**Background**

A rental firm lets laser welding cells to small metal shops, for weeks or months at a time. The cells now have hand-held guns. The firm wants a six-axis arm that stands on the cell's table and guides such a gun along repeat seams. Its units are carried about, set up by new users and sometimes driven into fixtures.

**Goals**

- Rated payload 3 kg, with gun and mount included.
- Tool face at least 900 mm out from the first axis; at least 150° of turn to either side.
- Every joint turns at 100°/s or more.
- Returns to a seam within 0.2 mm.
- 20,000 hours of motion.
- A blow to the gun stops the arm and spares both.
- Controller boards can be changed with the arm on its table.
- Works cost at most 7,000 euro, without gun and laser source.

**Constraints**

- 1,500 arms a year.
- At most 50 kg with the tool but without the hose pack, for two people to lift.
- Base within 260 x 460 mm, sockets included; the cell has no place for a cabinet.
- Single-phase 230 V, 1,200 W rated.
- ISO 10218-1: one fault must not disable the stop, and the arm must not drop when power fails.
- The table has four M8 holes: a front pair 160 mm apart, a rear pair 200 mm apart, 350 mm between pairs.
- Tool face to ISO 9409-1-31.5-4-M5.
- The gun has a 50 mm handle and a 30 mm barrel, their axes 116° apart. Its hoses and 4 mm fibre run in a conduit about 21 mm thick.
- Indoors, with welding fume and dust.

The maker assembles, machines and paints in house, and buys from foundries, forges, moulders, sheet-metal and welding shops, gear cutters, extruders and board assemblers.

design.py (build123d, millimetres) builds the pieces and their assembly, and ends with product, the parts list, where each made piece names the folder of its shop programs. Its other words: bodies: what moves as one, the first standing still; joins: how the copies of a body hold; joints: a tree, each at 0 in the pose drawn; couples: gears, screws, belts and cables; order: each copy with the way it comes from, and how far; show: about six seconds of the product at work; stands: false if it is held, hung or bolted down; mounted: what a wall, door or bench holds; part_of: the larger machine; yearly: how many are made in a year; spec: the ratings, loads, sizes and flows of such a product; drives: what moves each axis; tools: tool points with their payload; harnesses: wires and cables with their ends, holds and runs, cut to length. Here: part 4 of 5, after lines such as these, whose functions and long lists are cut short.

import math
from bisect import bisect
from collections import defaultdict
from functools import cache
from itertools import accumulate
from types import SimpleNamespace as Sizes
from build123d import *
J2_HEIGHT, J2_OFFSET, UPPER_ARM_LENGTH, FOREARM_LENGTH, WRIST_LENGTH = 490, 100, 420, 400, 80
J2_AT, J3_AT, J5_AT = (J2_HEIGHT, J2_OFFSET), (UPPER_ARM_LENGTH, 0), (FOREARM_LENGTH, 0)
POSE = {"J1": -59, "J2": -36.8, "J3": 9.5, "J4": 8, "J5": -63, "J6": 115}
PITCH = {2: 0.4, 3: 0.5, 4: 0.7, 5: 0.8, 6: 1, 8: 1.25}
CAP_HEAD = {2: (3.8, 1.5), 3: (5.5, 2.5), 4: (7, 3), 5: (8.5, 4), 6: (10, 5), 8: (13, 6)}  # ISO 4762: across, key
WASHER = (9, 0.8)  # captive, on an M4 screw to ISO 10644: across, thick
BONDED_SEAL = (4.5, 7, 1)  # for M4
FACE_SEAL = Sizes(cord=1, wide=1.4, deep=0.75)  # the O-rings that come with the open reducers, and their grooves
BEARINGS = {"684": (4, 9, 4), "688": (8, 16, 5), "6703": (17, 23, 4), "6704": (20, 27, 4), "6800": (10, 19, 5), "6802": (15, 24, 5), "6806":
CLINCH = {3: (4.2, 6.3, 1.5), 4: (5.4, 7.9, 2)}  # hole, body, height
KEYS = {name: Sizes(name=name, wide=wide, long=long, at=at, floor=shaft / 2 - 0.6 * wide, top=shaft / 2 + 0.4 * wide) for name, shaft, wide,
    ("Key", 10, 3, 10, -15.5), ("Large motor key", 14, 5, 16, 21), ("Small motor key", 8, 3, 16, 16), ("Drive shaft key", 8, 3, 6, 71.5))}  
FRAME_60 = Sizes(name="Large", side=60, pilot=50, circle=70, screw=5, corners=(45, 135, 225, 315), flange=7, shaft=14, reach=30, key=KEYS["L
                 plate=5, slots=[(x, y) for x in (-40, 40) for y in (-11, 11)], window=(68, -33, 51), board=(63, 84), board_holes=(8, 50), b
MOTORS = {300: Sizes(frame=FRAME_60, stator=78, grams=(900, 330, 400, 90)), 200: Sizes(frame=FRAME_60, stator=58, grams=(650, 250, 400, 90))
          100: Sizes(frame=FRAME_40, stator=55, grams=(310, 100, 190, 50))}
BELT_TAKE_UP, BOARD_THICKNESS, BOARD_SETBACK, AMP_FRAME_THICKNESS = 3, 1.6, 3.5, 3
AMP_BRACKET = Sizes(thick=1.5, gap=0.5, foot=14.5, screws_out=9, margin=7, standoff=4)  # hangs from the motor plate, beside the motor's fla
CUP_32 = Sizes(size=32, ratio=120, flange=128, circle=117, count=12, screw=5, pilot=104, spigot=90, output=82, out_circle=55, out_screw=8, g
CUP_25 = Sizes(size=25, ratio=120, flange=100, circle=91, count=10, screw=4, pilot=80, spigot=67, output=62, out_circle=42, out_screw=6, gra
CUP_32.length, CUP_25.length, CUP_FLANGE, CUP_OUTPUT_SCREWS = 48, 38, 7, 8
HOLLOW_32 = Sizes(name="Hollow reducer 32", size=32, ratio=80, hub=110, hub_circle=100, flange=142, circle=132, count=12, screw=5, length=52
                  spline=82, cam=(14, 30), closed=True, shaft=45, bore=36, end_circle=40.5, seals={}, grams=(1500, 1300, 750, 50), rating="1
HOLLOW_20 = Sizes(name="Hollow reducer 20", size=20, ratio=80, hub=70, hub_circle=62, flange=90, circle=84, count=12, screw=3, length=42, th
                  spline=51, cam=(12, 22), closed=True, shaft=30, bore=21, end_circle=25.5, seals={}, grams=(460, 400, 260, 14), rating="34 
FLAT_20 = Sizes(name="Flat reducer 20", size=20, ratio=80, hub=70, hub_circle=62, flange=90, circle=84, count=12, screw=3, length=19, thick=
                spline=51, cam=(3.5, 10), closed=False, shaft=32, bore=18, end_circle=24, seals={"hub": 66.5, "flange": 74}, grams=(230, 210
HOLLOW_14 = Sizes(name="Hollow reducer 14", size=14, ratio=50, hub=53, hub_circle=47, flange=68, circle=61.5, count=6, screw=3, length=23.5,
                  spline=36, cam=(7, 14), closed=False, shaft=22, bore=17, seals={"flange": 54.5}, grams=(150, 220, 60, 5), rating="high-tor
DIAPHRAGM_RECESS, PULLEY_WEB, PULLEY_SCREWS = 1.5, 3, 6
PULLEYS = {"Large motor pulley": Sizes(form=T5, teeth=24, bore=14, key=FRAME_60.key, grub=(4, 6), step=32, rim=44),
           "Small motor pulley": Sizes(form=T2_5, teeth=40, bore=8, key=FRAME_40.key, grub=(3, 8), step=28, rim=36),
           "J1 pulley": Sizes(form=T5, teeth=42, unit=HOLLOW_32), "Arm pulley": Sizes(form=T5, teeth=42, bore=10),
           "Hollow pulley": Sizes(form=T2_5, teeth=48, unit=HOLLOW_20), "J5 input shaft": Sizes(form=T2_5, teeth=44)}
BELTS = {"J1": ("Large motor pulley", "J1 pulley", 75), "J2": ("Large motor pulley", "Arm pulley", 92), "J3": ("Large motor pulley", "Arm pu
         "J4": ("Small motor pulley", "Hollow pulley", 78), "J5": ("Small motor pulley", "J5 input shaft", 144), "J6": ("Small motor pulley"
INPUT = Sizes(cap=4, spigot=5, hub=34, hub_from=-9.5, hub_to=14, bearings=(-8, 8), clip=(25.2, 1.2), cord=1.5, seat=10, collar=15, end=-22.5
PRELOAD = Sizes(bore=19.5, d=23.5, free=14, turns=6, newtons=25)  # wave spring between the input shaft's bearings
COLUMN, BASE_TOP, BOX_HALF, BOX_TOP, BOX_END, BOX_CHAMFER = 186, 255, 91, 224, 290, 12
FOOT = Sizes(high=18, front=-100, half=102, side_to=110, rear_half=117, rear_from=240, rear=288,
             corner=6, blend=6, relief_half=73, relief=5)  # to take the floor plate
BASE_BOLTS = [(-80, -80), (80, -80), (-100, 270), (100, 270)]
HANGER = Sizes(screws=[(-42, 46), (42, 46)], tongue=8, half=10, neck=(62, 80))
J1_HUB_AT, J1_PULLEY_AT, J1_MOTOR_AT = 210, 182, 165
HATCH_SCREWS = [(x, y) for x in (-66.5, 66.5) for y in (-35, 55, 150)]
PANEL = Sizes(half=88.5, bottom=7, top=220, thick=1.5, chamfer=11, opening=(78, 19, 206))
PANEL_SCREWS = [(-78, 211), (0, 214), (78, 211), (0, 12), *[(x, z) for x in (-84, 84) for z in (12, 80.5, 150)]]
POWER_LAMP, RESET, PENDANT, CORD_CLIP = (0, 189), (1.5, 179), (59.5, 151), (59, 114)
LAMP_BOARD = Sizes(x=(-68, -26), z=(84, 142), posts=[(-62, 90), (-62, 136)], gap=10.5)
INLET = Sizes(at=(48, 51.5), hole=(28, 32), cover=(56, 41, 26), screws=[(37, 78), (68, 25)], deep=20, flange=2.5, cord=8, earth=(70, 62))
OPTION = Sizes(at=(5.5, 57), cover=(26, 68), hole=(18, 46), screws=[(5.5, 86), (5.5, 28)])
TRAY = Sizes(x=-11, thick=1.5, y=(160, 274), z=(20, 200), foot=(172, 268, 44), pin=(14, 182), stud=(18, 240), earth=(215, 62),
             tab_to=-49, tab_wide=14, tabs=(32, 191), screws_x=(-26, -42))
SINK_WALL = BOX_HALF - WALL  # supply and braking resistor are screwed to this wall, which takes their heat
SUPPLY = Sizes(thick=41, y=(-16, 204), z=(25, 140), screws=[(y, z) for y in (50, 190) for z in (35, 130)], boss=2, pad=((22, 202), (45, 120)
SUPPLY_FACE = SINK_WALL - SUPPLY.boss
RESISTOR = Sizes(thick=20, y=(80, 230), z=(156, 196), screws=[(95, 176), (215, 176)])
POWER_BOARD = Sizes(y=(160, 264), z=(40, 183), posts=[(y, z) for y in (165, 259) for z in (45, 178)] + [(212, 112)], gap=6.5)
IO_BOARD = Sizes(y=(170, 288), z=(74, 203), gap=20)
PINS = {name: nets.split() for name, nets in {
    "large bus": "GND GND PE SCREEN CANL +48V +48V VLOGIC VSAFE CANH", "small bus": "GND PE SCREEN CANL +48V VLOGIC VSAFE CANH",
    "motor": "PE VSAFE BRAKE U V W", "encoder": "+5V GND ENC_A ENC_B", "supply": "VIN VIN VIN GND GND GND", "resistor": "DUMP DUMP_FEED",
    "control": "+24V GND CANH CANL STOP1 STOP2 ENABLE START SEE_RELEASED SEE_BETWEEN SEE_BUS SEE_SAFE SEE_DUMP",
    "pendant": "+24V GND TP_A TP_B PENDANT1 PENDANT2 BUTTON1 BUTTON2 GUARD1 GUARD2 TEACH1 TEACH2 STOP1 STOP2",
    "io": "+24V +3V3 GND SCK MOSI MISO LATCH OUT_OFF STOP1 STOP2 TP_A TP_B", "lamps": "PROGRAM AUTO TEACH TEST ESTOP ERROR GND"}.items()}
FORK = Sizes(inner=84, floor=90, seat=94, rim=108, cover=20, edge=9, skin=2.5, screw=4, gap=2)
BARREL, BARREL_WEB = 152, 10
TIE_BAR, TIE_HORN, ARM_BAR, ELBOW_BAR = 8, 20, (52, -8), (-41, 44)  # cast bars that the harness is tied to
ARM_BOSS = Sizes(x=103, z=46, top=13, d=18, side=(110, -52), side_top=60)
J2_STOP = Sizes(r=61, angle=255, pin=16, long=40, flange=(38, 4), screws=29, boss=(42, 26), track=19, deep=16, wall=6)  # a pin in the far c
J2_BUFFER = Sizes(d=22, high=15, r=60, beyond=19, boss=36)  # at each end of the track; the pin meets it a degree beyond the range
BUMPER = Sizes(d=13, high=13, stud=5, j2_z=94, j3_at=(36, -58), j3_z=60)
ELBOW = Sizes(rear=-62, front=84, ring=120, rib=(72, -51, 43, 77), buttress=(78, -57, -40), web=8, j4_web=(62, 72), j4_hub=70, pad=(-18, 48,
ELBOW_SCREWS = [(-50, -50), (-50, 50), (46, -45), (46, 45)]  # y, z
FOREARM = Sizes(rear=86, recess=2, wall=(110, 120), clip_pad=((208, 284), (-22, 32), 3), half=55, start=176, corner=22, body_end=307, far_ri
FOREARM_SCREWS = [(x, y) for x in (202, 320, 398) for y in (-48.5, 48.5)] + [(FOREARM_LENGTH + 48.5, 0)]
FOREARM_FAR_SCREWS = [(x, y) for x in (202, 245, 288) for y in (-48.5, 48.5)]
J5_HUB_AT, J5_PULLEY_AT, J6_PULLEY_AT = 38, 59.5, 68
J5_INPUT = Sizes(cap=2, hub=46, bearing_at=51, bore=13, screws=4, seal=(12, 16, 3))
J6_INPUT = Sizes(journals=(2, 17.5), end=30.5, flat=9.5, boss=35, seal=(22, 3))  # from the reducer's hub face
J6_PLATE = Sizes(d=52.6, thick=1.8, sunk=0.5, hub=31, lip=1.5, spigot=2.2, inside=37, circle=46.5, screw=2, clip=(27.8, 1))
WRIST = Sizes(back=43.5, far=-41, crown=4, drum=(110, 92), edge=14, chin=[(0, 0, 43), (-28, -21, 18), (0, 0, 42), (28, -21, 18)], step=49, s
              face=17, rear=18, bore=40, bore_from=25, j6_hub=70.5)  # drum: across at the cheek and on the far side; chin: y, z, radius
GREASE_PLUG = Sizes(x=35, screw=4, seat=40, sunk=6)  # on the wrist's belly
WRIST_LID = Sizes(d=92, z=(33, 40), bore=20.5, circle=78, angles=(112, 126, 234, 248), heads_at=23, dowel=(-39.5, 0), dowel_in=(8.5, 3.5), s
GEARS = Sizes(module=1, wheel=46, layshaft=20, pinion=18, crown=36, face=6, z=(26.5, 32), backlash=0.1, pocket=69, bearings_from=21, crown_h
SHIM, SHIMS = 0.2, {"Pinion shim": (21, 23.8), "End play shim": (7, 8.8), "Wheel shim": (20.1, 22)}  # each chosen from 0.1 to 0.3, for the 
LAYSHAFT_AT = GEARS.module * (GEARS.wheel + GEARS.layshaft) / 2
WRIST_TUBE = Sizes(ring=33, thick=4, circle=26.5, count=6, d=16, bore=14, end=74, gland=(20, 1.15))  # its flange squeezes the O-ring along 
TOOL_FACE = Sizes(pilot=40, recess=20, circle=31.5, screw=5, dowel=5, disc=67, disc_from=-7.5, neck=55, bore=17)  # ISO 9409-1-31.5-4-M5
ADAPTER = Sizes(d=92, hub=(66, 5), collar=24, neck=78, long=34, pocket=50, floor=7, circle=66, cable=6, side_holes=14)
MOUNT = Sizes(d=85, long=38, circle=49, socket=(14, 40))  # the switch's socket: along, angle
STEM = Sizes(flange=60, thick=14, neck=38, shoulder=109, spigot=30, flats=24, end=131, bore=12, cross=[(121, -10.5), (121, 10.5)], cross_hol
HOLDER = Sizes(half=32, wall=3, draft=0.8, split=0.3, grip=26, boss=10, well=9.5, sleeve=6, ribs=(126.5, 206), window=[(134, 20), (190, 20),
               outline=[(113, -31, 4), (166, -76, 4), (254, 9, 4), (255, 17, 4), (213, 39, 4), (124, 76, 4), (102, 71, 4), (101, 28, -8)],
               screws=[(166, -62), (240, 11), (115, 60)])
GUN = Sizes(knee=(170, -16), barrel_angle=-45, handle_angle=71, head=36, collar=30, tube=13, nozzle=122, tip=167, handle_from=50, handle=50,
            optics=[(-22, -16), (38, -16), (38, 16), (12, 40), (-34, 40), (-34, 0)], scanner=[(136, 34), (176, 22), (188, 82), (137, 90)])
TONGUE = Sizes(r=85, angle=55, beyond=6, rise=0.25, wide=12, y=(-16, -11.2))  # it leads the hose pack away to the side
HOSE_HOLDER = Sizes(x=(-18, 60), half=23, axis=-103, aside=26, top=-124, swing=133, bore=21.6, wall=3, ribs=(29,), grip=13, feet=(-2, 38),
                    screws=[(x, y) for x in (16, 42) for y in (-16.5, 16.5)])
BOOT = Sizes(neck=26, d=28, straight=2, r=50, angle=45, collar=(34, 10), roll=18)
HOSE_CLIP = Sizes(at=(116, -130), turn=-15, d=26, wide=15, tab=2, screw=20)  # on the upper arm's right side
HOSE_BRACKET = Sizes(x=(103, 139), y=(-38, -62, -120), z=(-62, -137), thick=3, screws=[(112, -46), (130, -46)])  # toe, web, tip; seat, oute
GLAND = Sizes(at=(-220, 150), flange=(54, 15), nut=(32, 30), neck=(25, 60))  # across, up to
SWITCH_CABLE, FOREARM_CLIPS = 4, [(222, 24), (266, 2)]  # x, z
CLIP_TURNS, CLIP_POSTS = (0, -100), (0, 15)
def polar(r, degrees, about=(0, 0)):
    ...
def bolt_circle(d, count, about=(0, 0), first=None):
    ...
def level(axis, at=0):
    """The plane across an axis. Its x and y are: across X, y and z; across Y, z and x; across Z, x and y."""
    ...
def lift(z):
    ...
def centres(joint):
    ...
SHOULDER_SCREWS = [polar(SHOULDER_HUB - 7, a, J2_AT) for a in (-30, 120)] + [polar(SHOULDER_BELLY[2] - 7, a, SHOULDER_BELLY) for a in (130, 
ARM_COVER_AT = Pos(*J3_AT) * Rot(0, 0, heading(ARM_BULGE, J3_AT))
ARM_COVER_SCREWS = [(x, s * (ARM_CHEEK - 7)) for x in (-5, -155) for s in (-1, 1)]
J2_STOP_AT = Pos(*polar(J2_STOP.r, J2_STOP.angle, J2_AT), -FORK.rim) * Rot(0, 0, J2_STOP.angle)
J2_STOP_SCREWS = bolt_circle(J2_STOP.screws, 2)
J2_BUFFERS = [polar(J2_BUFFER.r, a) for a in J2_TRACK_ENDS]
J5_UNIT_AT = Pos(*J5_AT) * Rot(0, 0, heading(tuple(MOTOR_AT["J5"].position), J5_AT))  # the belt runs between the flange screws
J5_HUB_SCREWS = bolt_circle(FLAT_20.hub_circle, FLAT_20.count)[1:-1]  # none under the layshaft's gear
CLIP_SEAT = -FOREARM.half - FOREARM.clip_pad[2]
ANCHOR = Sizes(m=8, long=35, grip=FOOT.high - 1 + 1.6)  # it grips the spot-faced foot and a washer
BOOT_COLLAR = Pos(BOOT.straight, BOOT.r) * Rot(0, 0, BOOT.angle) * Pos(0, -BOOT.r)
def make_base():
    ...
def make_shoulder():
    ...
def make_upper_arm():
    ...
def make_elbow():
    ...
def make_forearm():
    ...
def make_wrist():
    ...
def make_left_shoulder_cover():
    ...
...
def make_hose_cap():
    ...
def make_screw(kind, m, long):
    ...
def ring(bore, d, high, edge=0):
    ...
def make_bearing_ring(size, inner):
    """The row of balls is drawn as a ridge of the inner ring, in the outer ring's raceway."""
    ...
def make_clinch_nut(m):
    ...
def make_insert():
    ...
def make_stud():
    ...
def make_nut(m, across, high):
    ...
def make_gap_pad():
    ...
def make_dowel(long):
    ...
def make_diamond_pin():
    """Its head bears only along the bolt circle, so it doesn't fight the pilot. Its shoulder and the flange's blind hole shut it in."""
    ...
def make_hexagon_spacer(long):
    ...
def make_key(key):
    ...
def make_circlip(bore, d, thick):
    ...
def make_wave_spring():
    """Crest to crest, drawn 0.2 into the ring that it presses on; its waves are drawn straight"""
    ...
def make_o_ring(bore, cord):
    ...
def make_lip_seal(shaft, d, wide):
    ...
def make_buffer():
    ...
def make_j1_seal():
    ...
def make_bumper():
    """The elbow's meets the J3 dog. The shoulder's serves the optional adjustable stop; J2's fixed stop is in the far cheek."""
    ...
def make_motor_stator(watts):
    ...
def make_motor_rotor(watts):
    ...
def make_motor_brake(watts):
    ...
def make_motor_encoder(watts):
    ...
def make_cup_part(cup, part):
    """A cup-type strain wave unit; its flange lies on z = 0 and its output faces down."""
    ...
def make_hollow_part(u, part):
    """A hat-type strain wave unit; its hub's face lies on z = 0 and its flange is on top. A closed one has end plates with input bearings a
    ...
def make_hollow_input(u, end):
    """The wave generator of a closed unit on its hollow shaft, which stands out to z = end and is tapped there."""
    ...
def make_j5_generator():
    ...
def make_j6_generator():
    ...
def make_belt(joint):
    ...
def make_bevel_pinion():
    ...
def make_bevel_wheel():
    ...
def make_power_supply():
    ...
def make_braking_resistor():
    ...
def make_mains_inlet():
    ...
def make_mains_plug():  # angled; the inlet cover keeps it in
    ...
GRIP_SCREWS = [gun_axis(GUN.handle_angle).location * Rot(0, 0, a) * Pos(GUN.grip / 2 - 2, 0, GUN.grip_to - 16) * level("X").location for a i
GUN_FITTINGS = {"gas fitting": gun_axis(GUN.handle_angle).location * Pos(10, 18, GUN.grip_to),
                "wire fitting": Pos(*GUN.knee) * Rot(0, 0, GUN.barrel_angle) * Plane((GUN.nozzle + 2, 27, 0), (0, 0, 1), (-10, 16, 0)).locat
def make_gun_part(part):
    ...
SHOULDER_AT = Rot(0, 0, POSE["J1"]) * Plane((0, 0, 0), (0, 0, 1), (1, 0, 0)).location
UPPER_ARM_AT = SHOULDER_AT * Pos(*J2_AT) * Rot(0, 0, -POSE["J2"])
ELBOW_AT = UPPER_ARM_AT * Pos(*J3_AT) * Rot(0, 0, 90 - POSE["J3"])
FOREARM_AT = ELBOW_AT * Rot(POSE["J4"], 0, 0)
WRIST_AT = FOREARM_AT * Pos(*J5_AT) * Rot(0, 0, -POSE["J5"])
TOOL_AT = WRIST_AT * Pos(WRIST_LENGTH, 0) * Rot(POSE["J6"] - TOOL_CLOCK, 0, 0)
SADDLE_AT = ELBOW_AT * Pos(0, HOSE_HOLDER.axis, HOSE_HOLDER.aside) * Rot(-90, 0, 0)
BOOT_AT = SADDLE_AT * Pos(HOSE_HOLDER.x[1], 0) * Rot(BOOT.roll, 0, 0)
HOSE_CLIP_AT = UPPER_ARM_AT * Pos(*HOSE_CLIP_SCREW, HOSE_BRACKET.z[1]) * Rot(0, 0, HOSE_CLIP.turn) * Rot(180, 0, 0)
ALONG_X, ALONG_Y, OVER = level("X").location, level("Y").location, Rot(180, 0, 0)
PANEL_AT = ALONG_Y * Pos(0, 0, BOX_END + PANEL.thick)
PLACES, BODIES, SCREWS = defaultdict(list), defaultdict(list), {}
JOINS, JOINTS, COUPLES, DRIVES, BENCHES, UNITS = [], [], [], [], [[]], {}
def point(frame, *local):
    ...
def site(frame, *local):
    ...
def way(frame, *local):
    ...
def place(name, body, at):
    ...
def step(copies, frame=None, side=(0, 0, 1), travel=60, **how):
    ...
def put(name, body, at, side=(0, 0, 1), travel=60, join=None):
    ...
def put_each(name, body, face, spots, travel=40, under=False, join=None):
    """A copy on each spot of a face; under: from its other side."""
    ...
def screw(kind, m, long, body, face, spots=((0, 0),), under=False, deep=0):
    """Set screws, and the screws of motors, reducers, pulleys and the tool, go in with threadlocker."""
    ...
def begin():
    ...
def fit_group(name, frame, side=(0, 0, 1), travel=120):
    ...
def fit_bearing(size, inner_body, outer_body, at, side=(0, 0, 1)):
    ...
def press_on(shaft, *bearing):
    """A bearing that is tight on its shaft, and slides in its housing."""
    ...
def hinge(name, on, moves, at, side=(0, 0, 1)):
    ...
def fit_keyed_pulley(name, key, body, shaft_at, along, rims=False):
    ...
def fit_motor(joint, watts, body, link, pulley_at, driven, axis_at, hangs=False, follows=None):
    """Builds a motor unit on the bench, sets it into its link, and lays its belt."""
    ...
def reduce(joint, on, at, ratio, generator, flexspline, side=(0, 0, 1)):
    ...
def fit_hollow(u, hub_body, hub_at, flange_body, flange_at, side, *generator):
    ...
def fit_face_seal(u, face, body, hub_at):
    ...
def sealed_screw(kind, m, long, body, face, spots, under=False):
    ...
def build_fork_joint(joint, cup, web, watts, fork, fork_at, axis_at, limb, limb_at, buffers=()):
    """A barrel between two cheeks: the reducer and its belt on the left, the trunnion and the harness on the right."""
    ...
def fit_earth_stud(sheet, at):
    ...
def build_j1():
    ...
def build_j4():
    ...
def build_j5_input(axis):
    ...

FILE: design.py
def build_wrist():
    """The gears run in 15 g of semi-fluid gear grease. Every joint of their case has an O-ring, both shafts that leave it a lip seal, and its screws
    bonded seals and thread sealant. Each bearing is pressed on the bench, by the ring that is tight; as the case is closed, the other ring slides."""
    u, axis, down, g, lid_z = FLAT_20, FOREARM_AT * J5_UNIT_AT, (0, 0, -1), GEARS, WRIST_LID.z[0]
    flange, drive_at, lay_at = axis * lift(J5_HUB_AT), WRIST_AT * Rot(0, 0, 180 / g.wheel), WRIST_AT * Pos(LAYSHAFT_AT, 0)
    hinge("J5", "forearm", "wrist", flange, down)
    spline, _ = fit_hollow(u, "wrist", WRIST_AT * lift(J5_HUB_AT), "forearm", flange, (0, 0, 1))
    fit_face_seal(u, "flange", "forearm", flange)
    j5_shaft, generator, drive_ring = build_j5_input(axis)
    reduce("J5", "forearm", flange, -u.ratio - 1, generator, spline)
    fit_face_seal(u, "hub", "wrist", flange)
    begin()
    put("Wrist lid", "wrist", WRIST_AT)
    put("Lid seal", "wrist", WRIST_AT * lift(WRIST_LID.seal_at), travel=20)
    fit_group("wrist lid", WRIST_AT, down, 60)
    screw("Cap", u.screw, 10, "wrist", WRIST_AT * lift(lid_z), J5_HUB_SCREWS, under=True)
    begin()
    drive = put("J6 drive shaft", "J6 drive shaft", drive_at)
    press_on(drive, "688", "J6 drive shaft", "wrist", WRIST_AT * lift(g.bearings_from), down)
    fit_group("J6 drive shaft", drive_at, down, 90)
    JOINS.append([drive_ring, drive, "glue"])  # a sliding fit, in medium-strength retaining compound
    j6_wheel = fit_keyed_pulley("Small motor pulley", KEYS["Drive shaft key"], "J6 drive shaft", drive_at, J6_PULLEY_AT)
    put("End play shim", "wrist", lay_at * lift(lid_z + BEARINGS["684"][2]), down, 30)
    begin()
    wrist = put("Wrist", "wrist", WRIST_AT)
    put("Dowel", "wrist", WRIST_AT * Pos(*WRIST_LID.dowel, lid_z - WRIST_LID.dowel_in[0]), join=(wrist, "press"))  # lines up the layshaft's two bearings
    put("Pinion shim", "wrist", lay_at * lift(g.bearings_from - SHIM), travel=30)
    begin()
    layshaft = put("Layshaft", "layshaft", lay_at)
    press_on(layshaft, "6802", "layshaft", "wrist", lay_at * lift(g.bearings_from), down)
    pinion = put("Bevel pinion", "layshaft", lay_at, down, join=(layshaft, "press"))
    press_on(layshaft, "684", "layshaft", "wrist", lay_at * lift(lid_z))
    fit_group("layshaft", lay_at, travel=50)
    fit_group("wrist", WRIST_AT, down, 120)
    sealed_screw("Cap", 4, 18, "wrist", WRIST_AT * lift(WRIST_LID.heads_at), [polar(WRIST_LID.circle / 2, a) for a in WRIST_LID.angles], under=True)

    u, inward = HOLLOW_14, Plane((WRIST.j6_hub, 0, 0), (0, 0, 1), (-1, 0, 0)).location
    case, apex = WRIST_AT * inward, lay_at * Plane((0, 0, 0), (0, 0, 1), (1, 0, 0)).location
    hinge("J6", "wrist", "tool", case, down)
    front, rear, wide = *J6_INPUT.journals, BEARINGS["6704"][2]
    begin()
    generator = put("J6 wave generator", "J6 input", case)
    begin()
    plate = put("J6 bearing plate", "wrist", case)
    inner, outer = fit_bearing("6704", "J6 input", "wrist", case * lift(rear))
    put("Snap ring", "wrist", case * lift(rear + wide), travel=20, join=(plate, "snap"))
    fit_group("J6 bearing plate", case, travel=40)  # with a tube on the inner ring
    JOINS.extend([[inner, generator, "press"], [outer, plate, "press"]])
    put("Wheel shim", "J6 input", case * lift(rear + wide), travel=20)
    crown = put("Bevel wheel", "J6 input", apex, down, join=(generator, "press"))
    press_on(generator, "6704", "J6 input", "tool", case * lift(front), down)
    fit_group("J6 input", case, down, 60)
    screw("Countersunk", J6_PLATE.screw, 6, "wrist", case * lift(u.length + J6_PLATE.sunk - J6_PLATE.thick), bolt_circle(J6_PLATE.circle, 4), under=True)
    begin()
    spline, _ = fit_hollow(u, "tool", TOOL_AT * Pos(-WRIST_LENGTH, 0) * inward, "wrist", case, down)
    fit_face_seal(u, "flange", "wrist", case)
    fit_group("J6 reducer", case, down, 60)
    screw("Cap", u.screw, 25, "wrist", case * lift(u.skirt_from), bolt_circle(u.circle, u.count), under=True)
    reduce("J6", "wrist", case, u.ratio + 1, generator, spline, down)
    hinge("layshaft", "wrist", "layshaft", lay_at * lift(g.z[0]))
    hinge("J6 drive shaft", "wrist", "J6 drive shaft", drive_at * lift(g.z[0]))
    COUPLES.extend([{"follows": "layshaft", "drive": "J6 input", "ratio": -g.crown / g.pinion, "between": [pinion, crown]},
                    {"follows": "J6 drive shaft", "drive": "layshaft", "ratio": -g.layshaft / g.wheel, "between": [drive, layshaft]}])
    tube = WRIST_AT * ALONG_X * lift(WRIST.rear)
    put("Tube O-ring", "wrist", tube * lift(WRIST_TUBE.gland[1] / 2), down, 20)
    put("Wrist tube", "wrist", tube, down, 110)
    screw("Cap", 2, 5, "wrist", tube * lift(-WRIST_TUBE.thick / 2), bolt_circle(WRIST_TUBE.circle, WRIST_TUBE.count, first=0), under=True)
    begin()
    tool_flange = put("Tool flange", "tool", TOOL_AT * ALONG_X)
    put("Tube seal", "tool", case * lift(front - 0.5) * OVER, down, 30, (tool_flange, "press"))
    fit_group("tool flange", case, down, 60)  # on a film of flange sealant
    sealed_screw("Button", GREASE_PLUG.screw, 6, "wrist", WRIST_AT * ALONG_Y * lift(GREASE_PLUG.seat), [(0, GREASE_PLUG.x)])
    screw("Cap", u.screw, 8, "tool", TOOL_AT * ALONG_X * lift(-7.2), bolt_circle(u.hub_circle, u.count, first=0))
    fit_motor("J5", 100, "forearm", FOREARM_AT, J5_PULLEY_AT - FOREARM.seat, j5_shaft, axis)
    fit_motor("J6", 100, "forearm", FOREARM_AT, J6_PULLEY_AT - FOREARM.seat, j6_wheel, axis, follows="J6 drive shaft")


def build_connector_plate():
    flip, inside = lambda spots: [(z, x) for x, z in spots], PANEL_AT * lift(-PANEL.thick)
    begin()
    plate = put("Connector plate", "base", Pos(0, BOX_END + PANEL.thick) * Rot(90, 0, 0))
    put_each("Clinch nut M3", "base", inside, flip(INLET.screws + OPTION.screws + [CORD_CLIP]), under=True, join=(plate, "press"))
    JOINS.extend([post, plate, "press"] for post in step([place("Lamp standoff", "base", PANEL_AT * Pos(*spot) * OVER) for spot in flip(LAMP_BOARD.posts)], PANEL_AT))
    fit_earth_stud(plate, PANEL_AT * Pos(*INLET.earth[::-1]) * OVER)
    lamps = inside * lift(-LAMP_BOARD.gap - BOARD_THICKNESS)
    put("Lamp board", "base", lamps, (0, 0, -1))
    screw("Button", 3, 6, "base", lamps, flip(LAMP_BOARD.posts), under=True)
    put("Mains inlet", "base", PANEL_AT * Pos(*INLET.at[::-1]), join=(plate, "snap"))
    put("Pendant socket", "base", PANEL_AT * Pos(*PENDANT[::-1]), (0, 0, -1))
    put("Pendant socket nut", "base", PANEL_AT * Pos(*PENDANT[::-1]))
    fit_group("connector plate", PANEL_AT, travel=80)
    screw("Button", 4, 10, "base", PANEL_AT, flip(PANEL_SCREWS))
    put("Mains plug", "base", PANEL_AT * Pos(*INLET.at[::-1]))
    for name, at, thick, spots in (("Option cover", OPTION.at, PANEL.thick, OPTION.screws), ("Inlet cover", INLET.at, 2, INLET.screws), ("Cord clip", CORD_CLIP, 2, [CORD_CLIP])):
        put(name, "base", PANEL_AT * Pos(*at[::-1]))
        screw("Button", 3, 6, "base", PANEL_AT * lift(thick), flip(spots))


def fit_covers():
    put("Floor plate", "base", lift(FOOT.relief - PANEL.thick), (0, 0, -1))
    screw("Button", 4, 8, "base", lift(FOOT.relief - PANEL.thick), HATCH_SCREWS, under=True)
    for name, body, rim, spots, kind in (
            ("Left shoulder cover", "shoulder", SHOULDER_AT * lift(FORK.rim), SHOULDER_SCREWS, FORK),
            ("Right shoulder cover", "shoulder", SHOULDER_AT * OVER * lift(FORK.rim), [(x, -y) for x, y in SHOULDER_SCREWS], FORK),
            ("Upper arm cover", "upper arm", UPPER_ARM_AT * ARM_COVER_AT * lift(FORK.rim), ARM_COVER_SCREWS, FORK),
            ("Upper arm cover", "upper arm", UPPER_ARM_AT * ARM_COVER_AT * OVER * lift(FORK.rim), ARM_COVER_SCREWS, FORK),
            ("Elbow cover", "elbow", ELBOW_AT * ALONG_X * lift(ELBOW.rear) * OVER, ELBOW_SCREWS, FORK),
            ("Forearm belt cover", "forearm", FOREARM_AT * lift(FOREARM.rim), FOREARM_SCREWS, FOREARM),
            ("Forearm motor cover", "forearm", FOREARM_AT * lift(FOREARM.far_rim) * OVER, FOREARM_FAR_SCREWS, FOREARM)):
        put(name, body, rim)
        screw("Cap", kind.screw, 2 * kind.screw + 2, body, rim * lift(kind.skin), spots)
    screw("Cap", 5, 10, "upper arm", UPPER_ARM_AT * ALONG_Y * lift(ARM_BOSS.top), [(ARM_BOSS.z, ARM_BOSS.x)])
    screw("Button", 4, 8, "upper arm", UPPER_ARM_AT * lift(ARM_BOSS.side_top), [ARM_BOSS.side])
    put_each("Anchor washer", "base", lift(FOOT.high - 1), BASE_BOLTS, 240)
    UNITS["anchors"] = screw("Cap", ANCHOR.m, ANCHOR.long, "base", lift(ANCHOR.grip), BASE_BOLTS)


def build_tool():
    face, h, mount_end = TOOL_AT * ALONG_X, HOLDER, ADAPTER.long + MOUNT.long
    begin()
    adapter = put("Tool adapter", "tool", face)
    put("Diamond pin", "tool", face * Pos(TOOL_FACE.circle / 2, 0), (0, 0, -1), join=(adapter, "press"))
    put("Grommet", "tool", face, join=(adapter, "press"))
    put("Cable bush", "tool", face * Pos(ADAPTER.pocket / 2, 0, (ADAPTER.collar + ADAPTER.long) / 2) * ALONG_X, join=(adapter, "press"))
    fit_group("tool adapter", face, travel=60)
    screw("Cap", TOOL_FACE.screw, 14, "tool", face * lift(ADAPTER.floor), bolt_circle(TOOL_FACE.circle, 4))
    put("Breakaway mount", "tool", face)
    screw("Cap", 5, 35, "tool", face * lift(mount_end - 12), bolt_circle(ADAPTER.circle, 4))
    stem = put("Holder stem", "tool", face)
    screw("Cap", 4, 20, "tool", face * lift(mount_end + STEM.thick), bolt_circle(MOUNT.circle, 4))
    begin()
    front = put("Gun holder front", "tool", TOOL_AT)
    put_each("Insert", "tool", TOOL_AT * lift(h.split), h.screws, under=True, join=(front, "press"))
    put_each("Insert", "tool", TOOL_AT * lift(STEM.flats / 2), STEM.cross, under=True, join=(front, "press"))
    fit_group("gun holder", TOOL_AT)
    _, handle, *_ = step([place(f"Gun {part}", "tool", TOOL_AT) for part in GUN_PARTS], TOOL_AT, (0, 0, -1), 90)
    for at in GRIP_SCREWS:
        screw("Button", 3, 6, "tool", TOOL_AT * at)
    begin()
    back = put("Gun holder back", "tool", TOOL_AT)
    put_each("Screw sleeve", "tool", TOOL_AT * lift(-h.grip), STEM.cross, join=(back, "press"))
    fit_group("gun holder back", TOOL_AT, (0, 0, -1), 60)
    JOINS.extend([back, gripped, "clamp"] for gripped in (stem, handle))
    for long, spots in ((50, STEM.cross), (35, h.screws)):
        screw("Washer", 4, long, "tool", TOOL_AT * lift(-h.grip), spots, under=True)

    h, below, above = HOSE_HOLDER, SADDLE_AT, SADDLE_AT * OVER
    saddle = put("Hose saddle", "elbow", below, (0, 0, -1))
    screw("Button", 4, 12, "elbow", below * lift(ELBOW.pad[3] - h.axis - h.wall), [(x, 0) for x in h.feet], under=True)
    put_each("Insert", "elbow", above * lift(-HOLDER.split), h.screws, join=(saddle, "press"))
    boot, = step([place("Hose boot", "elbow", BOOT_AT)], above)
    put("Hose cap", "elbow", above)
    JOINS.append([saddle, boot, "clamp"])
    screw("Cap", 4, 20, "elbow", above * lift(h.grip), h.screws)
    begin()
    bracket = put("Hose bracket", "upper arm", UPPER_ARM_AT)
    put_each("Clinch nut M4", "upper arm", HOSE_CLIP_AT * lift(-HOSE_BRACKET.thick), [(0, 0)], under=True, join=(bracket, "press"))
    fit_group("hose bracket", UPPER_ARM_AT, (0, 0, -1), 60)
    screw("Cap", 4, 12, "upper arm", UPPER_ARM_AT * lift(HOSE_BRACKET.z[0] - HOSE_BRACKET.thick), HOSE_BRACKET.screws, under=True)
    put("Hose clip", "upper arm", HOSE_CLIP_AT)
    screw("Cap", 4, 8, "upper arm", HOSE_CLIP_AT * lift(HOSE_CLIP.tab))
    for (x, z), angle, post in zip(FOREARM_CLIPS, CLIP_TURNS, CLIP_POSTS):
        foot = FOREARM_AT * ALONG_Y * Pos(z, x, CLIP_SEAT) * Rot(0, 0, angle) * OVER
        if post:
            put("Clip post", "forearm", foot)
        put("Cable clip", "forearm", clip := foot * lift(post))
        screw("Button", 3, 8, "forearm", clip * lift(2))
    UNITS["gland"] = [put("Table gland", "base", Pos(*GLAND.at) * Rot(0, 0, turn), (0, 1, 0)) for turn in (0, 180)]


GUN_PARTS = {"head": ("black paint", 260), "handle": ("#e8701c paint", 180), "grip": ("black plastic", 170), "trigger": ("white plastic", 5),
             "barrel": ("stainless steel", 90), "nozzle": ("copper", 30), "wire guide": ("stainless steel", 15),
             "ring": ("aluminium", 10), "gas fitting": ("nickel", 4), "wire fitting": ("brass", 4)}  # finish, grams

build_j1()
build_fork_joint("J2", CUP_32, BARREL_WEB, 300, "shoulder", SHOULDER_AT, J2_AT, "upper arm", UPPER_ARM_AT, J2_BUFFERS)
put("Stop pin", "shoulder", SHOULDER_AT * J2_STOP_AT, (0, 0, -1))
screw("Cap", 4, 12, "shoulder", SHOULDER_AT * J2_STOP_AT * lift(-J2_STOP.flange[1]), J2_STOP_SCREWS, under=True)
build_fork_joint("J3", CUP_25, ELBOW.web, 200, "upper arm", UPPER_ARM_AT, J3_AT, "elbow", ELBOW_AT)
build_j4()
build_wrist()
build_connector_plate()
fit_covers()
build_tool()


# ================================================================ harnesses
HARNESSES = []
WORLD = Pos()
COLOURS = {"+48V": "red", "VIN": "red", "VLOGIC": "orange", "VSAFE": "violet", "+24V": "orange", "+5V": "red", "GND": "black", "PE": "green-yellow", "CANH": "yellow", "CANL": "green",
           "U": "brown", "V": "white", "W": "grey", "ENC_A": "white"}
FREE = {  # free lengths between plugs and holds
    **{f"{joint} motor lead": [long] for joint, long in zip(POSE, (100, 100, 120, 90, 90, 90))},
    **{f"{joint} encoder lead": [long] for joint, long in zip(POSE, (85, 85, 70, 60, 60, 60))},
    "J1 bus": [160], "J2 bus": [290, 315, 118], "J3 bus": [90, 270, 295], "J4 bus": [85, 290, 148], "J6 bus": [110, 236, 105], "J5 bus": [72],
    "Mains": [85, 61, 95], "48 V feed": [215], "Resistor leads": [220], "Plate earth": [150], "Control link": [150], "IO link": [60], "Lamp link": [190], "Pendant link": [110],
    "Hose pack": [56, 1010, 640, 125, 1420, 83, 115, 444, 330, 72, 800, 50, 500]}
REAR_GAP, CAN_CABLE, DRIVE_CHAIN = (TRAY.y[1] + BOX_END) / 2, 2.4, ["J2", "J3", "J4", "J6", "J5"]


def via(frame, *spots):
    return [site(frame, *spot) for spot in spots]


def socket(board, ref, **more):
    return {"board": board, "ref": ref, **more}


def terminal(on, by, frame, at, out, row=None, **more):
    return {**({"on": on} if on else {}), "by": by, "at": site(frame, *at), "out": way(frame, *out), **({"row": way(frame, *row)} if row else {}), **more}


def hold(frame, at, along, **by):
    return {**by, "at": site(frame, *at), "along": way(frame, *along)}


def harness(name, after, ends, runs, holds=None, **conductors):
    """Each run is (cover, way); the free lengths go in behind its ends and holds."""
    lengths = iter(FREE.get(name, ()))
    laid = [{"via": [item for stop in route[:-1] for item in ([stop, next(lengths, 0)] if isinstance(stop, str) else [stop])] + route[-1:], **({"cover": cover} if cover else {})} for cover, route in runs]
    HARNESSES.append({"name": name, **({"after": after} if after else {}), "ends": ends, "holds": holds or {}, "runs": laid, **conductors})


def pin_to_pin(kind, size, heavy=None):
    return [[net, f"a.{pin}", f"b.{pin}", f"{wire} {COLOURS.get(net, 'blue')}", amps] for pin, net in enumerate(PINS[kind], 1) for wire, amps in [(heavy or {}).get(net, (size, 0.1))]]

def wire_motor(joint):
    unit, motor = UNITS[joint], MOTORS[UNITS[joint].watts]
    f, half = motor.frame, motor.frame.side / 2
    rear, plug, channel = -motor.stator - f.brake - f.encoder, -BOARD_SETBACK - f.board[1] - 2.7 * f.sockets.pitch, half - 4
    level_of_plug, wall = half + 7 + f.sockets.pitch, f.circle / math.sqrt(8) - CAP_HEAD[f.screw][0] / 2 - 0.5
    phase = ("AWG18 PTFE" if f is FRAME_60 else "AWG22 PTFE", round(unit.watts / 45, 1))
    harness(f"{joint} motor lead", unit.board, {"a": terminal(unit.stator, "lead", unit.at, (-channel, wall, 15 - motor.stator), (0, 0.5, -1), pitch=0.5), "b": socket(unit.board, "J3")},
            [("", ["a", *via(unit.at, (-channel, channel, plug), (-channel + 4, half + 3, plug - 18), (-3, level_of_plug, plug - 16)), "b"])],
            wires=pin_to_pin("motor", "AWG24 PTFE", {**dict.fromkeys("UVW", phase), "PE": (phase[0], 0)}))
    harness(f"{joint} encoder lead", unit.board, {"a": terminal(unit.encoder, "lead", unit.at, (half / 3, half, rear + f.encoder - 6), (0, 1, 0), pitch=1), "b": socket(unit.board, "J4")},
            [("twisted", ["a", *via(unit.at, (half / 3, level_of_plug + 8, plug), (half / 2, level_of_plug + 9, plug + 20)), "b"])], wires=pin_to_pin("encoder", "AWG28 PTFE"))


def bus_plug(board, ref, **more):
    return socket(board, ref, keyed="label", **more, **({"amps": 8.5} if board.startswith("Small") else {}))  # Micro-Fit contacts for AWG18


def wire_bus(name, after, a, b, size, route, holds=None, feeds=("+48V",), guard="", **plug):
    """PTFE wires of fine strands, left untied across a joint so that each takes its twist alone, and a screened, twisted pair for CAN.
    guard: what covers them there, where they lie against a cover."""
    pins = [PINS["small bus" if board.startswith("Small") else "large bus"] for board, _ in (a, b)]
    pairs = lambda net: list(zip(*([pin for pin, own in enumerate(nets, 1) if own == net] for nets in pins)))
    beyond = DRIVE_CHAIN[DRIVE_CHAIN.index(name):] if name in DRIVE_CHAIN else [name]
    amps = round(sum(UNITS[joint].watts for joint in beyond) / 48 / len(pairs("GND")), 1)
    loads = {"+48V": (size, amps), "GND": (size, amps), "PE": (size, 0), "VLOGIC": ("AWG22", 0.4), "VSAFE": ("AWG22", 0.8)}
    route = ["a", *route, "b"]
    stops = [k for k, stop in enumerate(route) if isinstance(stop, str)]
    runs = [(guard if k == 1 else "ties", route[start:end + 1]) for k, (start, end) in enumerate(zip(stops, stops[1:]))]
    harness(f"{name} bus", after, {"a": bus_plug(*a), "b": bus_plug(*b, **plug)}, runs, holds,
            wires=[[f"{feeds[k]}>{net}" if net == "+48V" != feeds[k] else net, f"a.{p}", f"b.{q}", f"{wire} PTFE flex {COLOURS[net]}", load]
                   for net, (wire, load) in loads.items() for k, (p, q) in enumerate(pairs(net))],
            cables=[{"kind": "2x0.14 screened twisted PTFE robot cable, 120 ohm", "d": CAN_CABLE, "from": "a", "to": "b",
                     "cores": [["GND>SCREEN" if net == "SCREEN" and a[0].startswith("Power") else net, *map(str, pairs(net)[0]), COLOURS.get(net, "grey"), 0.05] for net in ("CANH", "CANL", "SCREEN")]}])


def wire_arm():
    amp, m2, m3, fused = {joint: UNITS[joint].board for joint in POSE}, UNITS["J2"].at, UNITS["J3"].at, ("ONWARD1", "ONWARD2")
    over_cheek = lambda joint: via(UNITS[joint].at, (32, 2, -198), (70, 5, -207), (centres(joint) - 25, 9, -207), (centres(joint), 9, -178))
    wire_bus("J1", "@controller", ("Power board-1", "J2"), (amp["J1"], "J1"), "AWG18", via(WORLD, (-64, 174, 68), (-68, 135, 48), (-58, 100, 36), (-43, 86, 46)), feeds=("BASE", "BASE"))
    wire_bus("J2", UNITS["J2"].brackets[1], ("Power board-1", "J3"), (amp["J2"], "J1"), "AWG16",
             [*via(WORLD, (-68, 188, 46), (-74, 140, 26), (-66, 70, 22), (-32, 20, 24), (-3, 4, 44)), "hanger", *via(WORLD, (0, 0, 170), (0, 0, 275)), "shoulder", *via(m2, (-38, 8, -176), (-34, 26, -172), (-22, 38, -150))],
             {"hanger": hold(WORLD, (0, HANGER.tongue - 4, HANGER.neck[0] + 6), (0, 0, 1), tie="Harness hanger-1"), "shoulder": hold(m2, (-36, 0, -158), (0, 0, -1), tie=UNITS["J2"].brackets[-1])}, ("ARM", "ARM"))
    wire_bus("J3", UNITS["J3"].brackets[1], (amp["J2"], "J2"), (amp["J3"], "J1"), "AWG16",
             ["shoulder", *over_cheek("J2"), *via(UPPER_ARM_AT, (10, -2, -55)), "arm", *via(UPPER_ARM_AT, (60, -28, 20), (105, -35, 8), (160, -34, -22), (205, -15, -50), (226, 12, -40))],
             {"shoulder": hold(m2, (26.5, 0, -165), (0, 0, -1), tie=UNITS["J2"].brackets[1]), "arm": hold(UPPER_ARM_AT, (ARM_BAR[0] - 8, ARM_BAR[1], -8), (0, 0, 1), tie="Upper arm-1")}, fused, "braid")
    wire_bus("J4", "J4 belt-1", (amp["J3"], "J2"), (amp["J4"], "J2"), "AWG18",
             ["arm", *over_cheek("J3"), *via(ELBOW_AT, (-10, 12, -62)), "elbow", *via(ELBOW_AT, (-46, 26, -7), (-62, 4, -30), (-68, -35, -40), (-62, -57, -30))],
             {"arm": hold(m3, (27.3, 0, -165), (0, 0, -1), tie=UNITS["J3"].brackets[1]), "elbow": hold(ELBOW_AT, (ELBOW_BAR[0] + 5, ELBOW_BAR[1] - 5, -24), (0, 0, 1), tie="Elbow-1")}, fused, "braid")
    wire_bus("J6", "J6 belt-1", (amp["J4"], "J1"), (amp["J6"], "J1"), "AWG18",
             [*via(ELBOW_AT, (-64, -14, -22), (-64, 18, -5)), "elbow", *via(ELBOW_AT, (30, 0, 0), (125, 0, 0)), *via(FOREARM_AT, (152, 4, 0)), "forearm", *via(FOREARM_AT, (178, 42, -14), (182, 38, -42), (193, 26, -48))],
             {"elbow": hold(ELBOW_AT, (ELBOW_BAR[0] + 12, ELBOW_BAR[1] - 6, 0), (1, 0, 0), tie="Elbow-1"), "forearm": hold(FOREARM_AT, (FOREARM.bar[0] + 2, 26, FOREARM.bar[1] + 6.6), (0, 1, 0), tie="Forearm-1")},
             fitted_in_place=True)  # its crimps pass the sleeve, and then click into their housing
    wire_bus("J5", "J6 belt-1", (amp["J6"], "J2"), (amp["J5"], "J1"), "AWG18", via(FOREARM_AT, (243, 24, -52)))


def wire_controller():
    supply, middle, rear = "Power supply-1", SUPPLY_FACE - SUPPLY.thick / 2, SUPPLY.y[1]
    harness("Mains", "@controller", {"inlet": terminal("Mains inlet-1", "spade 6.3", PANEL_AT, (*INLET.at[::-1], -INLET.deep), (0, 0, -1), (0, 1, 0), pitch=9),
                                     "supply": terminal(supply, "ferrule", WORLD, (middle, rear, 118), (0, 1, 0), (0, 0, 1), pitch=7.6),
                                     "stud": terminal(UNITS["earth"], "ring M4", WORLD, (TRAY.x + TRAY.thick, *TRAY.earth), (0, 1, 0), (1, 0, 0))},
            [("sleeve", ["inlet", *via(WORLD, (52, 232, 54), (58, 220, 74)), "fork", *via(WORLD, (62, 240, 116)), "supply"]), ("", ["fork", *via(WORLD, (40, 240, 70), (10, 244, 62)), "stud"])],
            {"fork": hold(WORLD, (58, 240, 92), (0, 0.6, 1))},
            wires=[["L", "inlet.1", "supply.1", "1.5 mm2 brown", 12], ["N", "inlet.3", "supply.2", "1.5 mm2 blue", 12],
                   ["PE", "inlet.2", "stud.1", "1.5 mm2 green-yellow"], ["PE", "stud.1", "supply.3", "1.5 mm2 green-yellow"]])
    harness("Plate earth", "@controller", {"a": terminal("Earth stud-1", "ring M4", WORLD, (*TRAY.stud, TRAY.z[0] + TRAY.thick), (1, 0, 0), (0, 0, 1)),
                                           "b": terminal("Earth stud-2", "ring M4", WORLD, (INLET.earth[0], BOX_END, INLET.earth[1]), (0, 0, 1), (0, -1, 0))},
            [("", ["a", *via(WORLD, (62, 240, 24), (78, 240, 60), (76, 258, 96), (70, 280, 100)), "b"])], wires=[["PE", "a.1", "b.1", "1.5 mm2 green-yellow"]])
    harness("48 V feed", "@controller", {"a": terminal(supply, "ferrule", WORLD, (middle, rear, 36), (0, 1, 0), (1, 0, 0), pitch=5.1), "b": socket("Power board-1", "J1")},
            [("ties", ["a", *via(WORLD, (45, 232, 36), (14, 256, 42), (0, REAR_GAP - 2, 50), (-25, REAR_GAP, 54), (-58, 268, 56), (-62, 250, 58)), "b"])],
            wires=pin_to_pin("supply", "AWG16", dict.fromkeys(("VIN", "GND"), ("AWG16", 8))))
    resistor = terminal("Braking resistor-1", "lead", WORLD, (SINK_WALL - RESISTOR.thick / 2, RESISTOR.y[1], sum(RESISTOR.z) / 2), (0, 1, 0))
    pendant = terminal("Pendant socket-1", "solder", PANEL_AT, (*PENDANT[::-1], -18), (0, 0, -1), pitch=1)
    for name, kind, size, amps, cover, after, a, b, route in (
            ("Resistor leads", "resistor", "AWG16 PTFE", 7.5, "twisted", "@controller", resistor, socket("Power board-1", "J4"), [(72, 250, 186), (50, 254, 208), (0, 250, 211), (-45, 246, 205), (-58, 242, 180)]),
            ("Control link", "control", "AWG26", 0.4, "twisted", "Processor board-1", socket("Power board-1", "J5"), socket("Processor board-1", "J1"), [(-42, 158, 78), (-30, 146, 78), (-5, 148, 76), (2, 180, 76), (2, 204, 84)]),
            ("IO link", "io", "AWG26", 0.2, "", "IO board-1", socket("Processor board-1", "J2"), socket("IO board-1", "J1"), [(12, 147, 137)]),
            ("Lamp link", "lamps", "AWG26", 0.1, "", "Processor board-1", socket("Processor board-1", "J3"), socket("Lamp board-1", "J1"), [(2, 250, 84), (-4, REAR_GAP - 2, 80), (-19, REAR_GAP - 4, 100), (-22, 275, 158), (-34, 283, 165)]),
            ("Pendant link", "pendant", "AWG26", 0.3, "twisted", "IO board-1", socket("IO board-1", "J2"), pendant, [(48, 220, 186), (50, 232, 154)])):
        harness(name, after, {"a": a, "b": b}, [(cover, ["a", *via(WORLD, *route), "b"])], wires=pin_to_pin(kind, size, dict.fromkeys(PINS[kind], (size, amps))))


GUN_REAR = TOOL_AT * gun_axis(GUN.handle_angle).location
HOSE_UP = via(WORLD, (-180, 300, 145), (-95, 450, 325), (-55, 330, 495))
HOSE_OVER = via(UPPER_ARM_AT, (260, -220, -220), (420, -250, -160))
HOSE_DOWN = via(WORLD, (-465, -180, 845), (-335, 40, 865), (-30, 200, 835), (5, 260, 795), (-55, 250, 700), (-160, 130, 590), (-215, -50, 390), (-190, -240, 270))
BREAKOUT_AT = GUN_REAR * Pos(-TONGUE.r, 0, GUN.plug_to) * Rot(0, -TONGUE.angle, 0) * Pos(TONGUE.r, 0, 0)
SWITCH_LOOP = via(WORLD, (-600, -235, 925), (-685, -175, 1020), (-775, -155, 1015), (-805, -205, 985), (-755, -290, 955), (-675, -350, 915), (-616, -365, 825))  # led high: it sags to level
SWITCH_AT = TOOL_AT * Pos(ADAPTER.long + MOUNT.socket[0], 0) * Rot(MOUNT.socket[1], 0, 0) * Pos(0, -MOUNT.d / 2)


def wire_tool():
    """The hose pack hangs in three bows: table to upper arm for J1 and J2, on to the elbow for J3, on to the gun for the wrist.
    The holds grip only the conduit: fibre, hoses and cables lie loose in it, and spread their twist over its whole length."""
    neck = (ADAPTER.collar + ADAPTER.long) / 2
    harness("Hose pack", "Table gland-1",
            {"cell": terminal(None, "open", WORLD, (*GLAND.at, 0), (0, 0, 1)), "gun": terminal("Gun grip-1", "lead", GUN_REAR, (0, 0, GUN.plug_to), (0, 0, 1)),
             **{end: terminal(f"Gun {part}-1", "fitting", TOOL_AT * at, (0, 0, GUN.fitting), (0, 0, 1)) for end, (part, at) in zip(("gas", "guide"), GUN_FITTINGS.items())},
             "switch": terminal("Breakaway mount-1", "M5 3", SWITCH_AT, (0, 0, 0), (0, -1, 0), fitted_in_place=True)},
            [("conduit 16", ["cell", "gland", *HOSE_UP, "arm", *HOSE_OVER, "rear", "front", *HOSE_DOWN, "breakout"]), ("sleeve", ["breakout", "gun"]), ("green sleeve", ["breakout", "gas"]),
             ("white sleeve", ["breakout", *via(TOOL_AT, (325, 375, -10), (380, 350, 10), (325, 240, 15), (275, 135, 15), (265, 45, 10)), "guide"]),
             ("", ["front", *via(FOREARM_AT, (135, -85, -35), (155, -40, -85), (190, -62, -25)), "clip1", "clip2", *SWITCH_LOOP, *via(TOOL_AT, (-70, 0, 0)), "grommet",
                   *via(TOOL_AT, (neck - 6, 6, 0)), "bush", *via(TOOL_AT, (neck + 4, 58, 20), (neck + 2, 15, 46), (neck, -38, 22), (neck + 2, -28, -42), (52, 18, -48), (96, 20, -50), (116, -35, -55), (110, -80, -64), (78, -97, -70)), "switch"])],
            {"gland": hold(WORLD, (*GLAND.at, GLAND.neck[1] - 4), (0, 0, 1), by="Table gland-2"), "arm": hold(HOSE_CLIP_AT, (0, HOSE_CLIP.screw, HOSE_CLIP.d / 2), (1, 0, 0), by="Hose clip-1"),
             "rear": hold(SADDLE_AT * hose_mouth(1), (0, 0, 0), (1, 0, 0), by="Hose cap-1"), "front": hold(BOOT_AT * BOOT_COLLAR, (BOOT.collar[1] / 2, 0, 0), (1, 0, 0), by="Hose boot-1"),
             "breakout": hold(BREAKOUT_AT, (0, 0, 0), (0, TONGUE.rise, -1), tie="Gun grip-1"), "grommet": hold(TOOL_AT, (4, 0, 0), (1, 0, 0), by="Grommet-1"),
             "bush": hold(TOOL_AT, (neck, (ADAPTER.pocket + ADAPTER.neck) / 4, 0), (0, 1, 0), by="Cable bush-1"),
             **{f"clip{k}": hold(clip, (-14, 0, SWITCH_CABLE / 2 + 1.2), (0, onward, 0), by=f"Cable clip-{k}") for k, onward, clip in zip((1, 2), (-1, 1), PLACES["Cable clip"])}},
            cables=[*({"kind": kind, "d": d, "from": "cell", "to": end} for kind, d, end in (("laser fibre", 4, "gun"), ("gun control robot cable", 5, "gun"), ("PU hose 6x4", 6, "gas"), ("PTFE hose 4x2, the filler wire's liner", 4, "guide"))),
                    {"kind": "2x0.14 robot cable", "d": SWITCH_CABLE, "from": "cell", "to": "switch", "cores": [["SWITCH1", "1", "1", "brown", 0.1], ["SWITCH2", "2", "2", "blue", 0.1]]}])


for joint in POSE:
    wire_motor(joint)
wire_arm()
wire_controller()
wire_tool()


# ================================================================ the pieces
WHITE, WHITE_PLASTIC, GREY, ALLOY, CAST, SHEET = "#eeece6 paint", "#eeece6 plastic", "#b4b2b4 paint", "aluminium 6061-T6", "aluminium A356", "steel DC01"
PIECES, SHAPES = {}, {}


def made(material, finish, makers):
    for name, maker in makers.items():
        PIECES[name], SHAPES[name] = {"folder": maker.__name__.removeprefix("make_"), "material": material, "finish": finish}, (maker,)


def bought(name, sold_as, shape, **more):
    PIECES[name], SHAPES[name] = {"bought": sold_as, **more}, shape


def threads(m, a, b, spots=((0, 0),), axis="Z", male=False, pitch=None):
    return [{"male": male, "d": m, "pitch": pitch or PITCH[m], "from": point(level(axis).location, *spot, a), "to": point(level(axis).location, *spot, b)} for spot in spots]


made(CAST, WHITE, {"Base": make_base, "Shoulder": make_shoulder, "Upper arm": make_upper_arm, "Elbow": make_elbow, "Forearm": make_forearm})
made(CAST, "#16308f paint", {"Wrist": make_wrist})
made("ABS", WHITE_PLASTIC, {"Left shoulder cover": make_left_shoulder_cover, "Right shoulder cover": make_right_shoulder_cover, "Upper arm cover": make_upper_arm_cover,
                            "Elbow cover": make_elbow_cover, "Forearm belt cover": make_forearm_belt_cover, "Forearm motor cover": make_forearm_motor_cover})
made("PC-ABS V0", "#b4b2b4 plastic", {"Inlet cover": make_inlet_cover})
made("PBT-GF30 V0", "black plastic", {"Large amplifier frame": make_large_amplifier_frame, "Small amplifier frame": make_small_amplifier_frame})
made(ALLOY, "aluminium", {"Large motor pulley": make_large_motor_pulley, "Small motor pulley": make_small_motor_pulley, "J1 pulley": make_j1_pulley, "Arm pulley": make_arm_pulley,
                          "Hollow pulley": make_hollow_pulley, "Large pulley rim": make_large_pulley_rim, "Small pulley rim": make_small_pulley_rim,
                          "J2 input cap": make_j2_input_cap, "J3 input cap": make_j3_input_cap, "Trunnion": make_trunnion, "Wrist lid": make_wrist_lid,
                          "J5 input cap": make_j5_input_cap, "Wrist tube": make_wrist_tube, "Tool adapter": make_tool_adapter})
made(ALLOY, "black paint", {"Holder stem": make_holder_stem})
made("alloy steel 42CrMo4", "blackened steel", {"Input shaft": make_input_shaft, "J5 input shaft": make_j5_input_shaft, "J6 drive shaft": make_j6_drive_shaft, "Layshaft": make_layshaft,
                                                "Bearing spacer": make_bearing_spacer, "Stop pin": make_stop_pin})
made("stainless steel 303", "stainless steel", {"Tool flange": make_tool_flange, "J6 bearing plate": make_j6_bearing_plate})
made("acetal (POM)", "white plastic", {"J1 cable sleeve": make_j1_cable_sleeve, "J4 cable sleeve": make_j4_cable_sleeve})
made("mild steel S235", "zinc steel", {"J1 motor plate": make_j1_motor_plate, "Large motor plate": make_large_motor_plate, "Small motor plate": make_small_motor_plate, "Hose bracket": make_hose_bracket})
made(SHEET, "zinc steel", {"Cable bracket": make_cable_bracket, "Harness hanger": make_harness_hanger, "Controller tray": make_controller_tray, "Floor plate": make_floor_plate,
                           "Large amplifier bracket": make_large_amplifier_bracket, "Small amplifier bracket": make_small_amplifier_bracket})
made(SHEET, GREY, {"Connector plate": make_connector_plate, "Option cover": make_option_cover})
made("FR4", "green plastic", {"Large amplifier": make_large_amplifier, "Small amplifier": make_small_amplifier, "Power board": make_power_board,
                              "Processor board": make_processor_board, "IO board": make_io_board, "Lamp board": make_lamp_board})
made("PA6-GF30", "#2b2b2b plastic", {"Gun holder front": make_gun_holder_front, "Gun holder back": make_gun_holder_back})
made("PA6-GF30", "#101c78 plastic", {"Hose saddle": make_hose_saddle, "Hose cap": make_hose_cap})

for watts, motor in MOTORS.items():
    for (part, maker, finish), grams in zip((("stator", make_motor_stator, "aluminium"), ("rotor", make_motor_rotor, "steel"), ("brake", make_motor_brake, "dark grey paint"), ("encoder", make_motor_encoder, "black plastic")), motor.grams):
        bought(f"Motor {watts} W {part}", f"AC servo motor 48 V {watts} W, {motor.frame.side} square, with 48 V brake and batteryless absolute encoder rated 85 C", (maker, watts), finish=finish, grams=grams, **({"material": "PBT-GF30 V0"} if part == "encoder" else {}))
for cup in (CUP_32, CUP_25):
    for part, grams in zip(("circular spline", "flexspline", "wave generator", "crossed rollers", "lip seal"), cup.grams):
        bought(f"Reducer {cup.size} {part}", f"strain wave reducer, size {cup.size}, {cup.ratio}:1, with output bearing", (make_cup_part, cup, part), finish="black plastic" if part == "lip seal" else "steel", grams=grams,
               threads=threads(cup.out_screw, -cup.length, 12 - cup.length, bolt_circle(cup.out_circle, CUP_OUTPUT_SCREWS) * (part == "flexspline")))
for joint, u, generator in (("J1", HOLLOW_32, (make_hollow_input, HOLLOW_32, J1_PULLEY_AT + PULLEY_WEB - J1_HUB_AT)), ("J4", HOLLOW_20, (make_hollow_input, HOLLOW_20, ELBOW.pulley + PULLEY_WEB - ELBOW.j4_hub)),
                            ("J5", FLAT_20, (make_j5_generator,)), ("J6", HOLLOW_14, (make_j6_generator,))):
    sold_as = f"hollow strain wave reducer, size {u.size}, {u.ratio}:1, {u.rating}, " + ("sealed, with output and input bearings" if u.closed else "with output bearing and O-ring grooves")
    bought(f"{joint} wave generator", sold_as, generator, finish="steel", grams=u.grams[2], threads=threads(3, generator[2], generator[2] + 6, bolt_circle(u.end_circle, PULLEY_SCREWS)) if u.closed else [])
    for part, grams in zip(("circular spline", "flexspline", "crossed rollers"), u.grams[:2] + u.grams[3:]):
        bought(f"{u.name} {part}", sold_as, (make_hollow_part, u, part), finish="steel", grams=grams,
               threads=threads(u.screw, 0, 2 * u.screw + 1.5, bolt_circle(u.hub_circle, u.count) * (part == "circular spline")))
for joint, (small, _, teeth) in BELTS.items():
    form = PULLEYS[small].form
    bought(f"{joint} belt", f"toothed belt {form.belt} {form.name}/{teeth * form.pitch:g}", (make_belt, joint), material="rubber", finish="black rubber")
for size in BEARINGS:  # all sealed on both sides and greased for life
    grams = {"6703": 2, "6704": 3, "6806": 13, "6812": 52}.get(size)
    for part in ("inner", "outer"):
        bought(f"Bearing {size} {part} ring", "ball bearing {}-2RS, {} x {} x {}".format(size, *BEARINGS[size]) if grams else f"BEARING {size}", (make_bearing_ring, size, part == "inner"),
               **({"finish": "steel", "grams": grams} if grams else {}))
for name, (kind, m, long) in SCREWS.items():
    standard = {"Cap": "ISO4762", "Button": "ISO7380", "Countersunk": "ISO10642", "Set": "ISO4026", "Washer": "socket cap screw with captive washer, ISO 10644,"}[kind]
    bought(name, f"{standard} M{m}x{long}", (make_screw, kind, m, long))
    if kind == "Washer":
        PIECES[name] |= {"material": "steel", "finish": "blackened steel", "threads": threads(m, 0, WASHER[1] - long, male=True)}
PIECES[UNITS["anchors"][0].rpartition("-")[0]]["hosted"] = True  # they go into the cell's table
for name in ("Button screw M3x6", "Button screw M4x10", "Cap screw M4x18", "Cap screw M5x10", "Cap screw M8x35"):
    PIECES[name]["finish"] = "zinc steel"
for name, bore in (("J2 cap seal", o_ring_groove(CUP_32.spigot)), ("J3 cap seal", o_ring_groove(CUP_25.spigot)), ("Lid seal", o_ring_groove(WRIST_LID.d)), ("Tube O-ring", WRIST_TUBE.d)):
    bought(name, f"ORING {bore:g}x{INPUT.cord}", (make_o_ring, bore, INPUT.cord))
for u in (FLAT_20, HOLLOW_14):
    for face, bore in u.seals.items():
        bought(f"{u.name} {face} seal", f"ORING {bore}x{FACE_SEAL.cord}", (make_o_ring, bore, FACE_SEAL.cord))
for name, (bore, d) in SHIMS.items():
    bought(name, f"shim ring {bore} x {d} x {SHIM}", (ring, bore, d, SHIM), material="steel", finish="steel")
for name, key in KEYS.items():
    bought(name, f"parallel key DIN 6885 A {key.wide} x {key.wide} x {key.long}", (make_key, key), material="steel", finish="steel")
for m in CLINCH:
    bought(f"Clinch nut M{m}", f"CLINCH M{m}", (make_clinch_nut, m))
for name, long in (("Short standoff", POWER_BOARD.gap + TRAY.thick), ("Lamp standoff", LAMP_BOARD.gap + PANEL.thick), ("Amplifier standoff", AMP_BRACKET.standoff)):
    bought(name, f"STANDOFF M3x{long:g}", (ring, 3, CLINCH[3][0], long))
for part, (finish, grams) in GUN_PARTS.items():
    bought(f"Gun {part}", "hand-held fibre laser welding gun", (make_gun_part, part), finish=finish, grams=grams,
           threads=[{**threads(3, 0, -7)[0], "from": point(at, 0, 0, 0), "to": point(at, 0, 0, -7)} for at in GRIP_SCREWS if part == "grip"])
bought("Bevel pinion", "hardened and lapped bevel gear, module 1, 18 teeth, D bore", (make_bevel_pinion,), material="steel", finish="blackened steel")
bought("Bevel wheel", "hardened and lapped bevel gear, module 1, 36 teeth, D bore", (make_bevel_wheel,), material="steel", finish="blackened steel")
bought("Tube seal", "rotary lip seal 16 x 22 x 3, NBR", (make_lip_seal, WRIST_TUBE.d, *J6_INPUT.seal), material="rubber NBR", finish="black rubber")
bought("Drive shaft seal", "rotary lip seal {} x {} x {}, NBR".format(*J5_INPUT.seal), (make_lip_seal, *J5_INPUT.seal), material="rubber NBR", finish="black rubber")
bought("Bonded seal", "bonded seal M4, steel and NBR, {} x {} x {}".format(*BONDED_SEAL), (ring, *BONDED_SEAL), material="steel", finish="zinc steel")
bought("Circlip", "circlip DIN 472 24 x 1.2", (make_circlip, 20.5, *INPUT.clip), material="spring steel", finish="blackened steel", flexible=True)
bought("Snap ring", "snap ring for bores SB 27", (make_circlip, 24.3, *J6_PLATE.clip), material="spring steel", finish="blackened steel", flexible=True)
bought("Wave spring", f"crest-to-crest wave spring for a 24 bore, {PRELOAD.free} free, {PRELOAD.newtons} N as fitted", (make_wave_spring,), material="spring steel", finish="steel", flexible=True)
bought("Stop buffer", f"urethane buffer {J2_BUFFER.d} x {J2_BUFFER.high}, 95 Shore A", (make_buffer,), material="rubber", finish="black rubber")
bought("Screw sleeve", f"steel compression limiter M4, {HOLDER.sleeve} x {HOLDER.grip - STEM.flats / 2:g}", (ring, STEM.cross_hole, HOLDER.sleeve, HOLDER.grip - STEM.flats / 2), material="steel", finish="zinc steel")
bought("End washer", "washer ISO 7093, 4.3 x 12 x 1", (ring, 4.3, 12, 1), material="steel", finish="zinc steel")
bought("Anchor washer", "ISO7089 M8", (ring, 8.4, 16, 1.6))
bought("Dowel", "ISO2338 5x12", (make_dowel, 12))

bought("Diamond pin", "diamond locating pin 5 x 12, hardened", (make_diamond_pin,), material="steel", finish="steel")
bought("Tray pin", "ISO2338 5x20", (make_dowel, 20))
bought("Earth stud", "STUD M4x8", (make_stud,))
bought("Earth nut", "ISO4032 M4", (make_nut, 4, 7, 3.2))
bought("Gap pad", "thermal gap pad 180 x 75 x 2.5, 3 W/mK, adhesive on one side", (make_gap_pad,), material="silicone", finish="grey rubber")
bought("Insert", "INSERT M4x8", (make_insert,))
for name, long, finish in (("Board spacer", IO_BOARD.gap, "brass"), ("Clip post", CLIP_POSTS[1], "nickel")):
    bought(name, f"hexagon spacer M3 x {long}, male and female", (make_hexagon_spacer, long), material="brass", finish=finish, threads=threads(3, 0, -6, male=True) + threads(3, long, long - 7))
bought("J1 dust seal", "axial lip seal 179, NBR", (make_j1_seal,), material="rubber NBR", finish="black rubber")
bought("Stop bumper", "urethane bumper 13 x 13 on an M5 stud", (make_bumper,), finish="black rubber", grams=5, threads=threads(BUMPER.stud, 0, -6, male=True))
bought("Power supply", "conduction-cooled power supply with input fuse and filter, 100 to 240 V in, 48 V 1000 W out, 2000 W for 1 s, bears 63 V fed back", (make_power_supply,),
       finish="aluminium", grams=1500, threads=threads(4, SUPPLY_FACE, SUPPLY_FACE - 7, SUPPLY.screws, "X"))
bought("Braking resistor", "aluminium-clad resistor 2.7 ohm 150 W, ten times that for 2 s", (make_braking_resistor,), finish="aluminium", grams=240, threads=threads(4, SINK_WALL, SINK_WALL - 7, RESISTOR.screws, "X"))
bought("Mains inlet", "snap-in mains inlet, 3 poles, earth leading, 250 V 20 A", (make_mains_inlet,), material="PA6 V0", finish="black plastic", grams=18)
bought("Mains plug", "angled rewirable mains connector, 3 poles, 250 V 20 A", (make_mains_plug,), material="PA6 V0", finish="black plastic", grams=20)
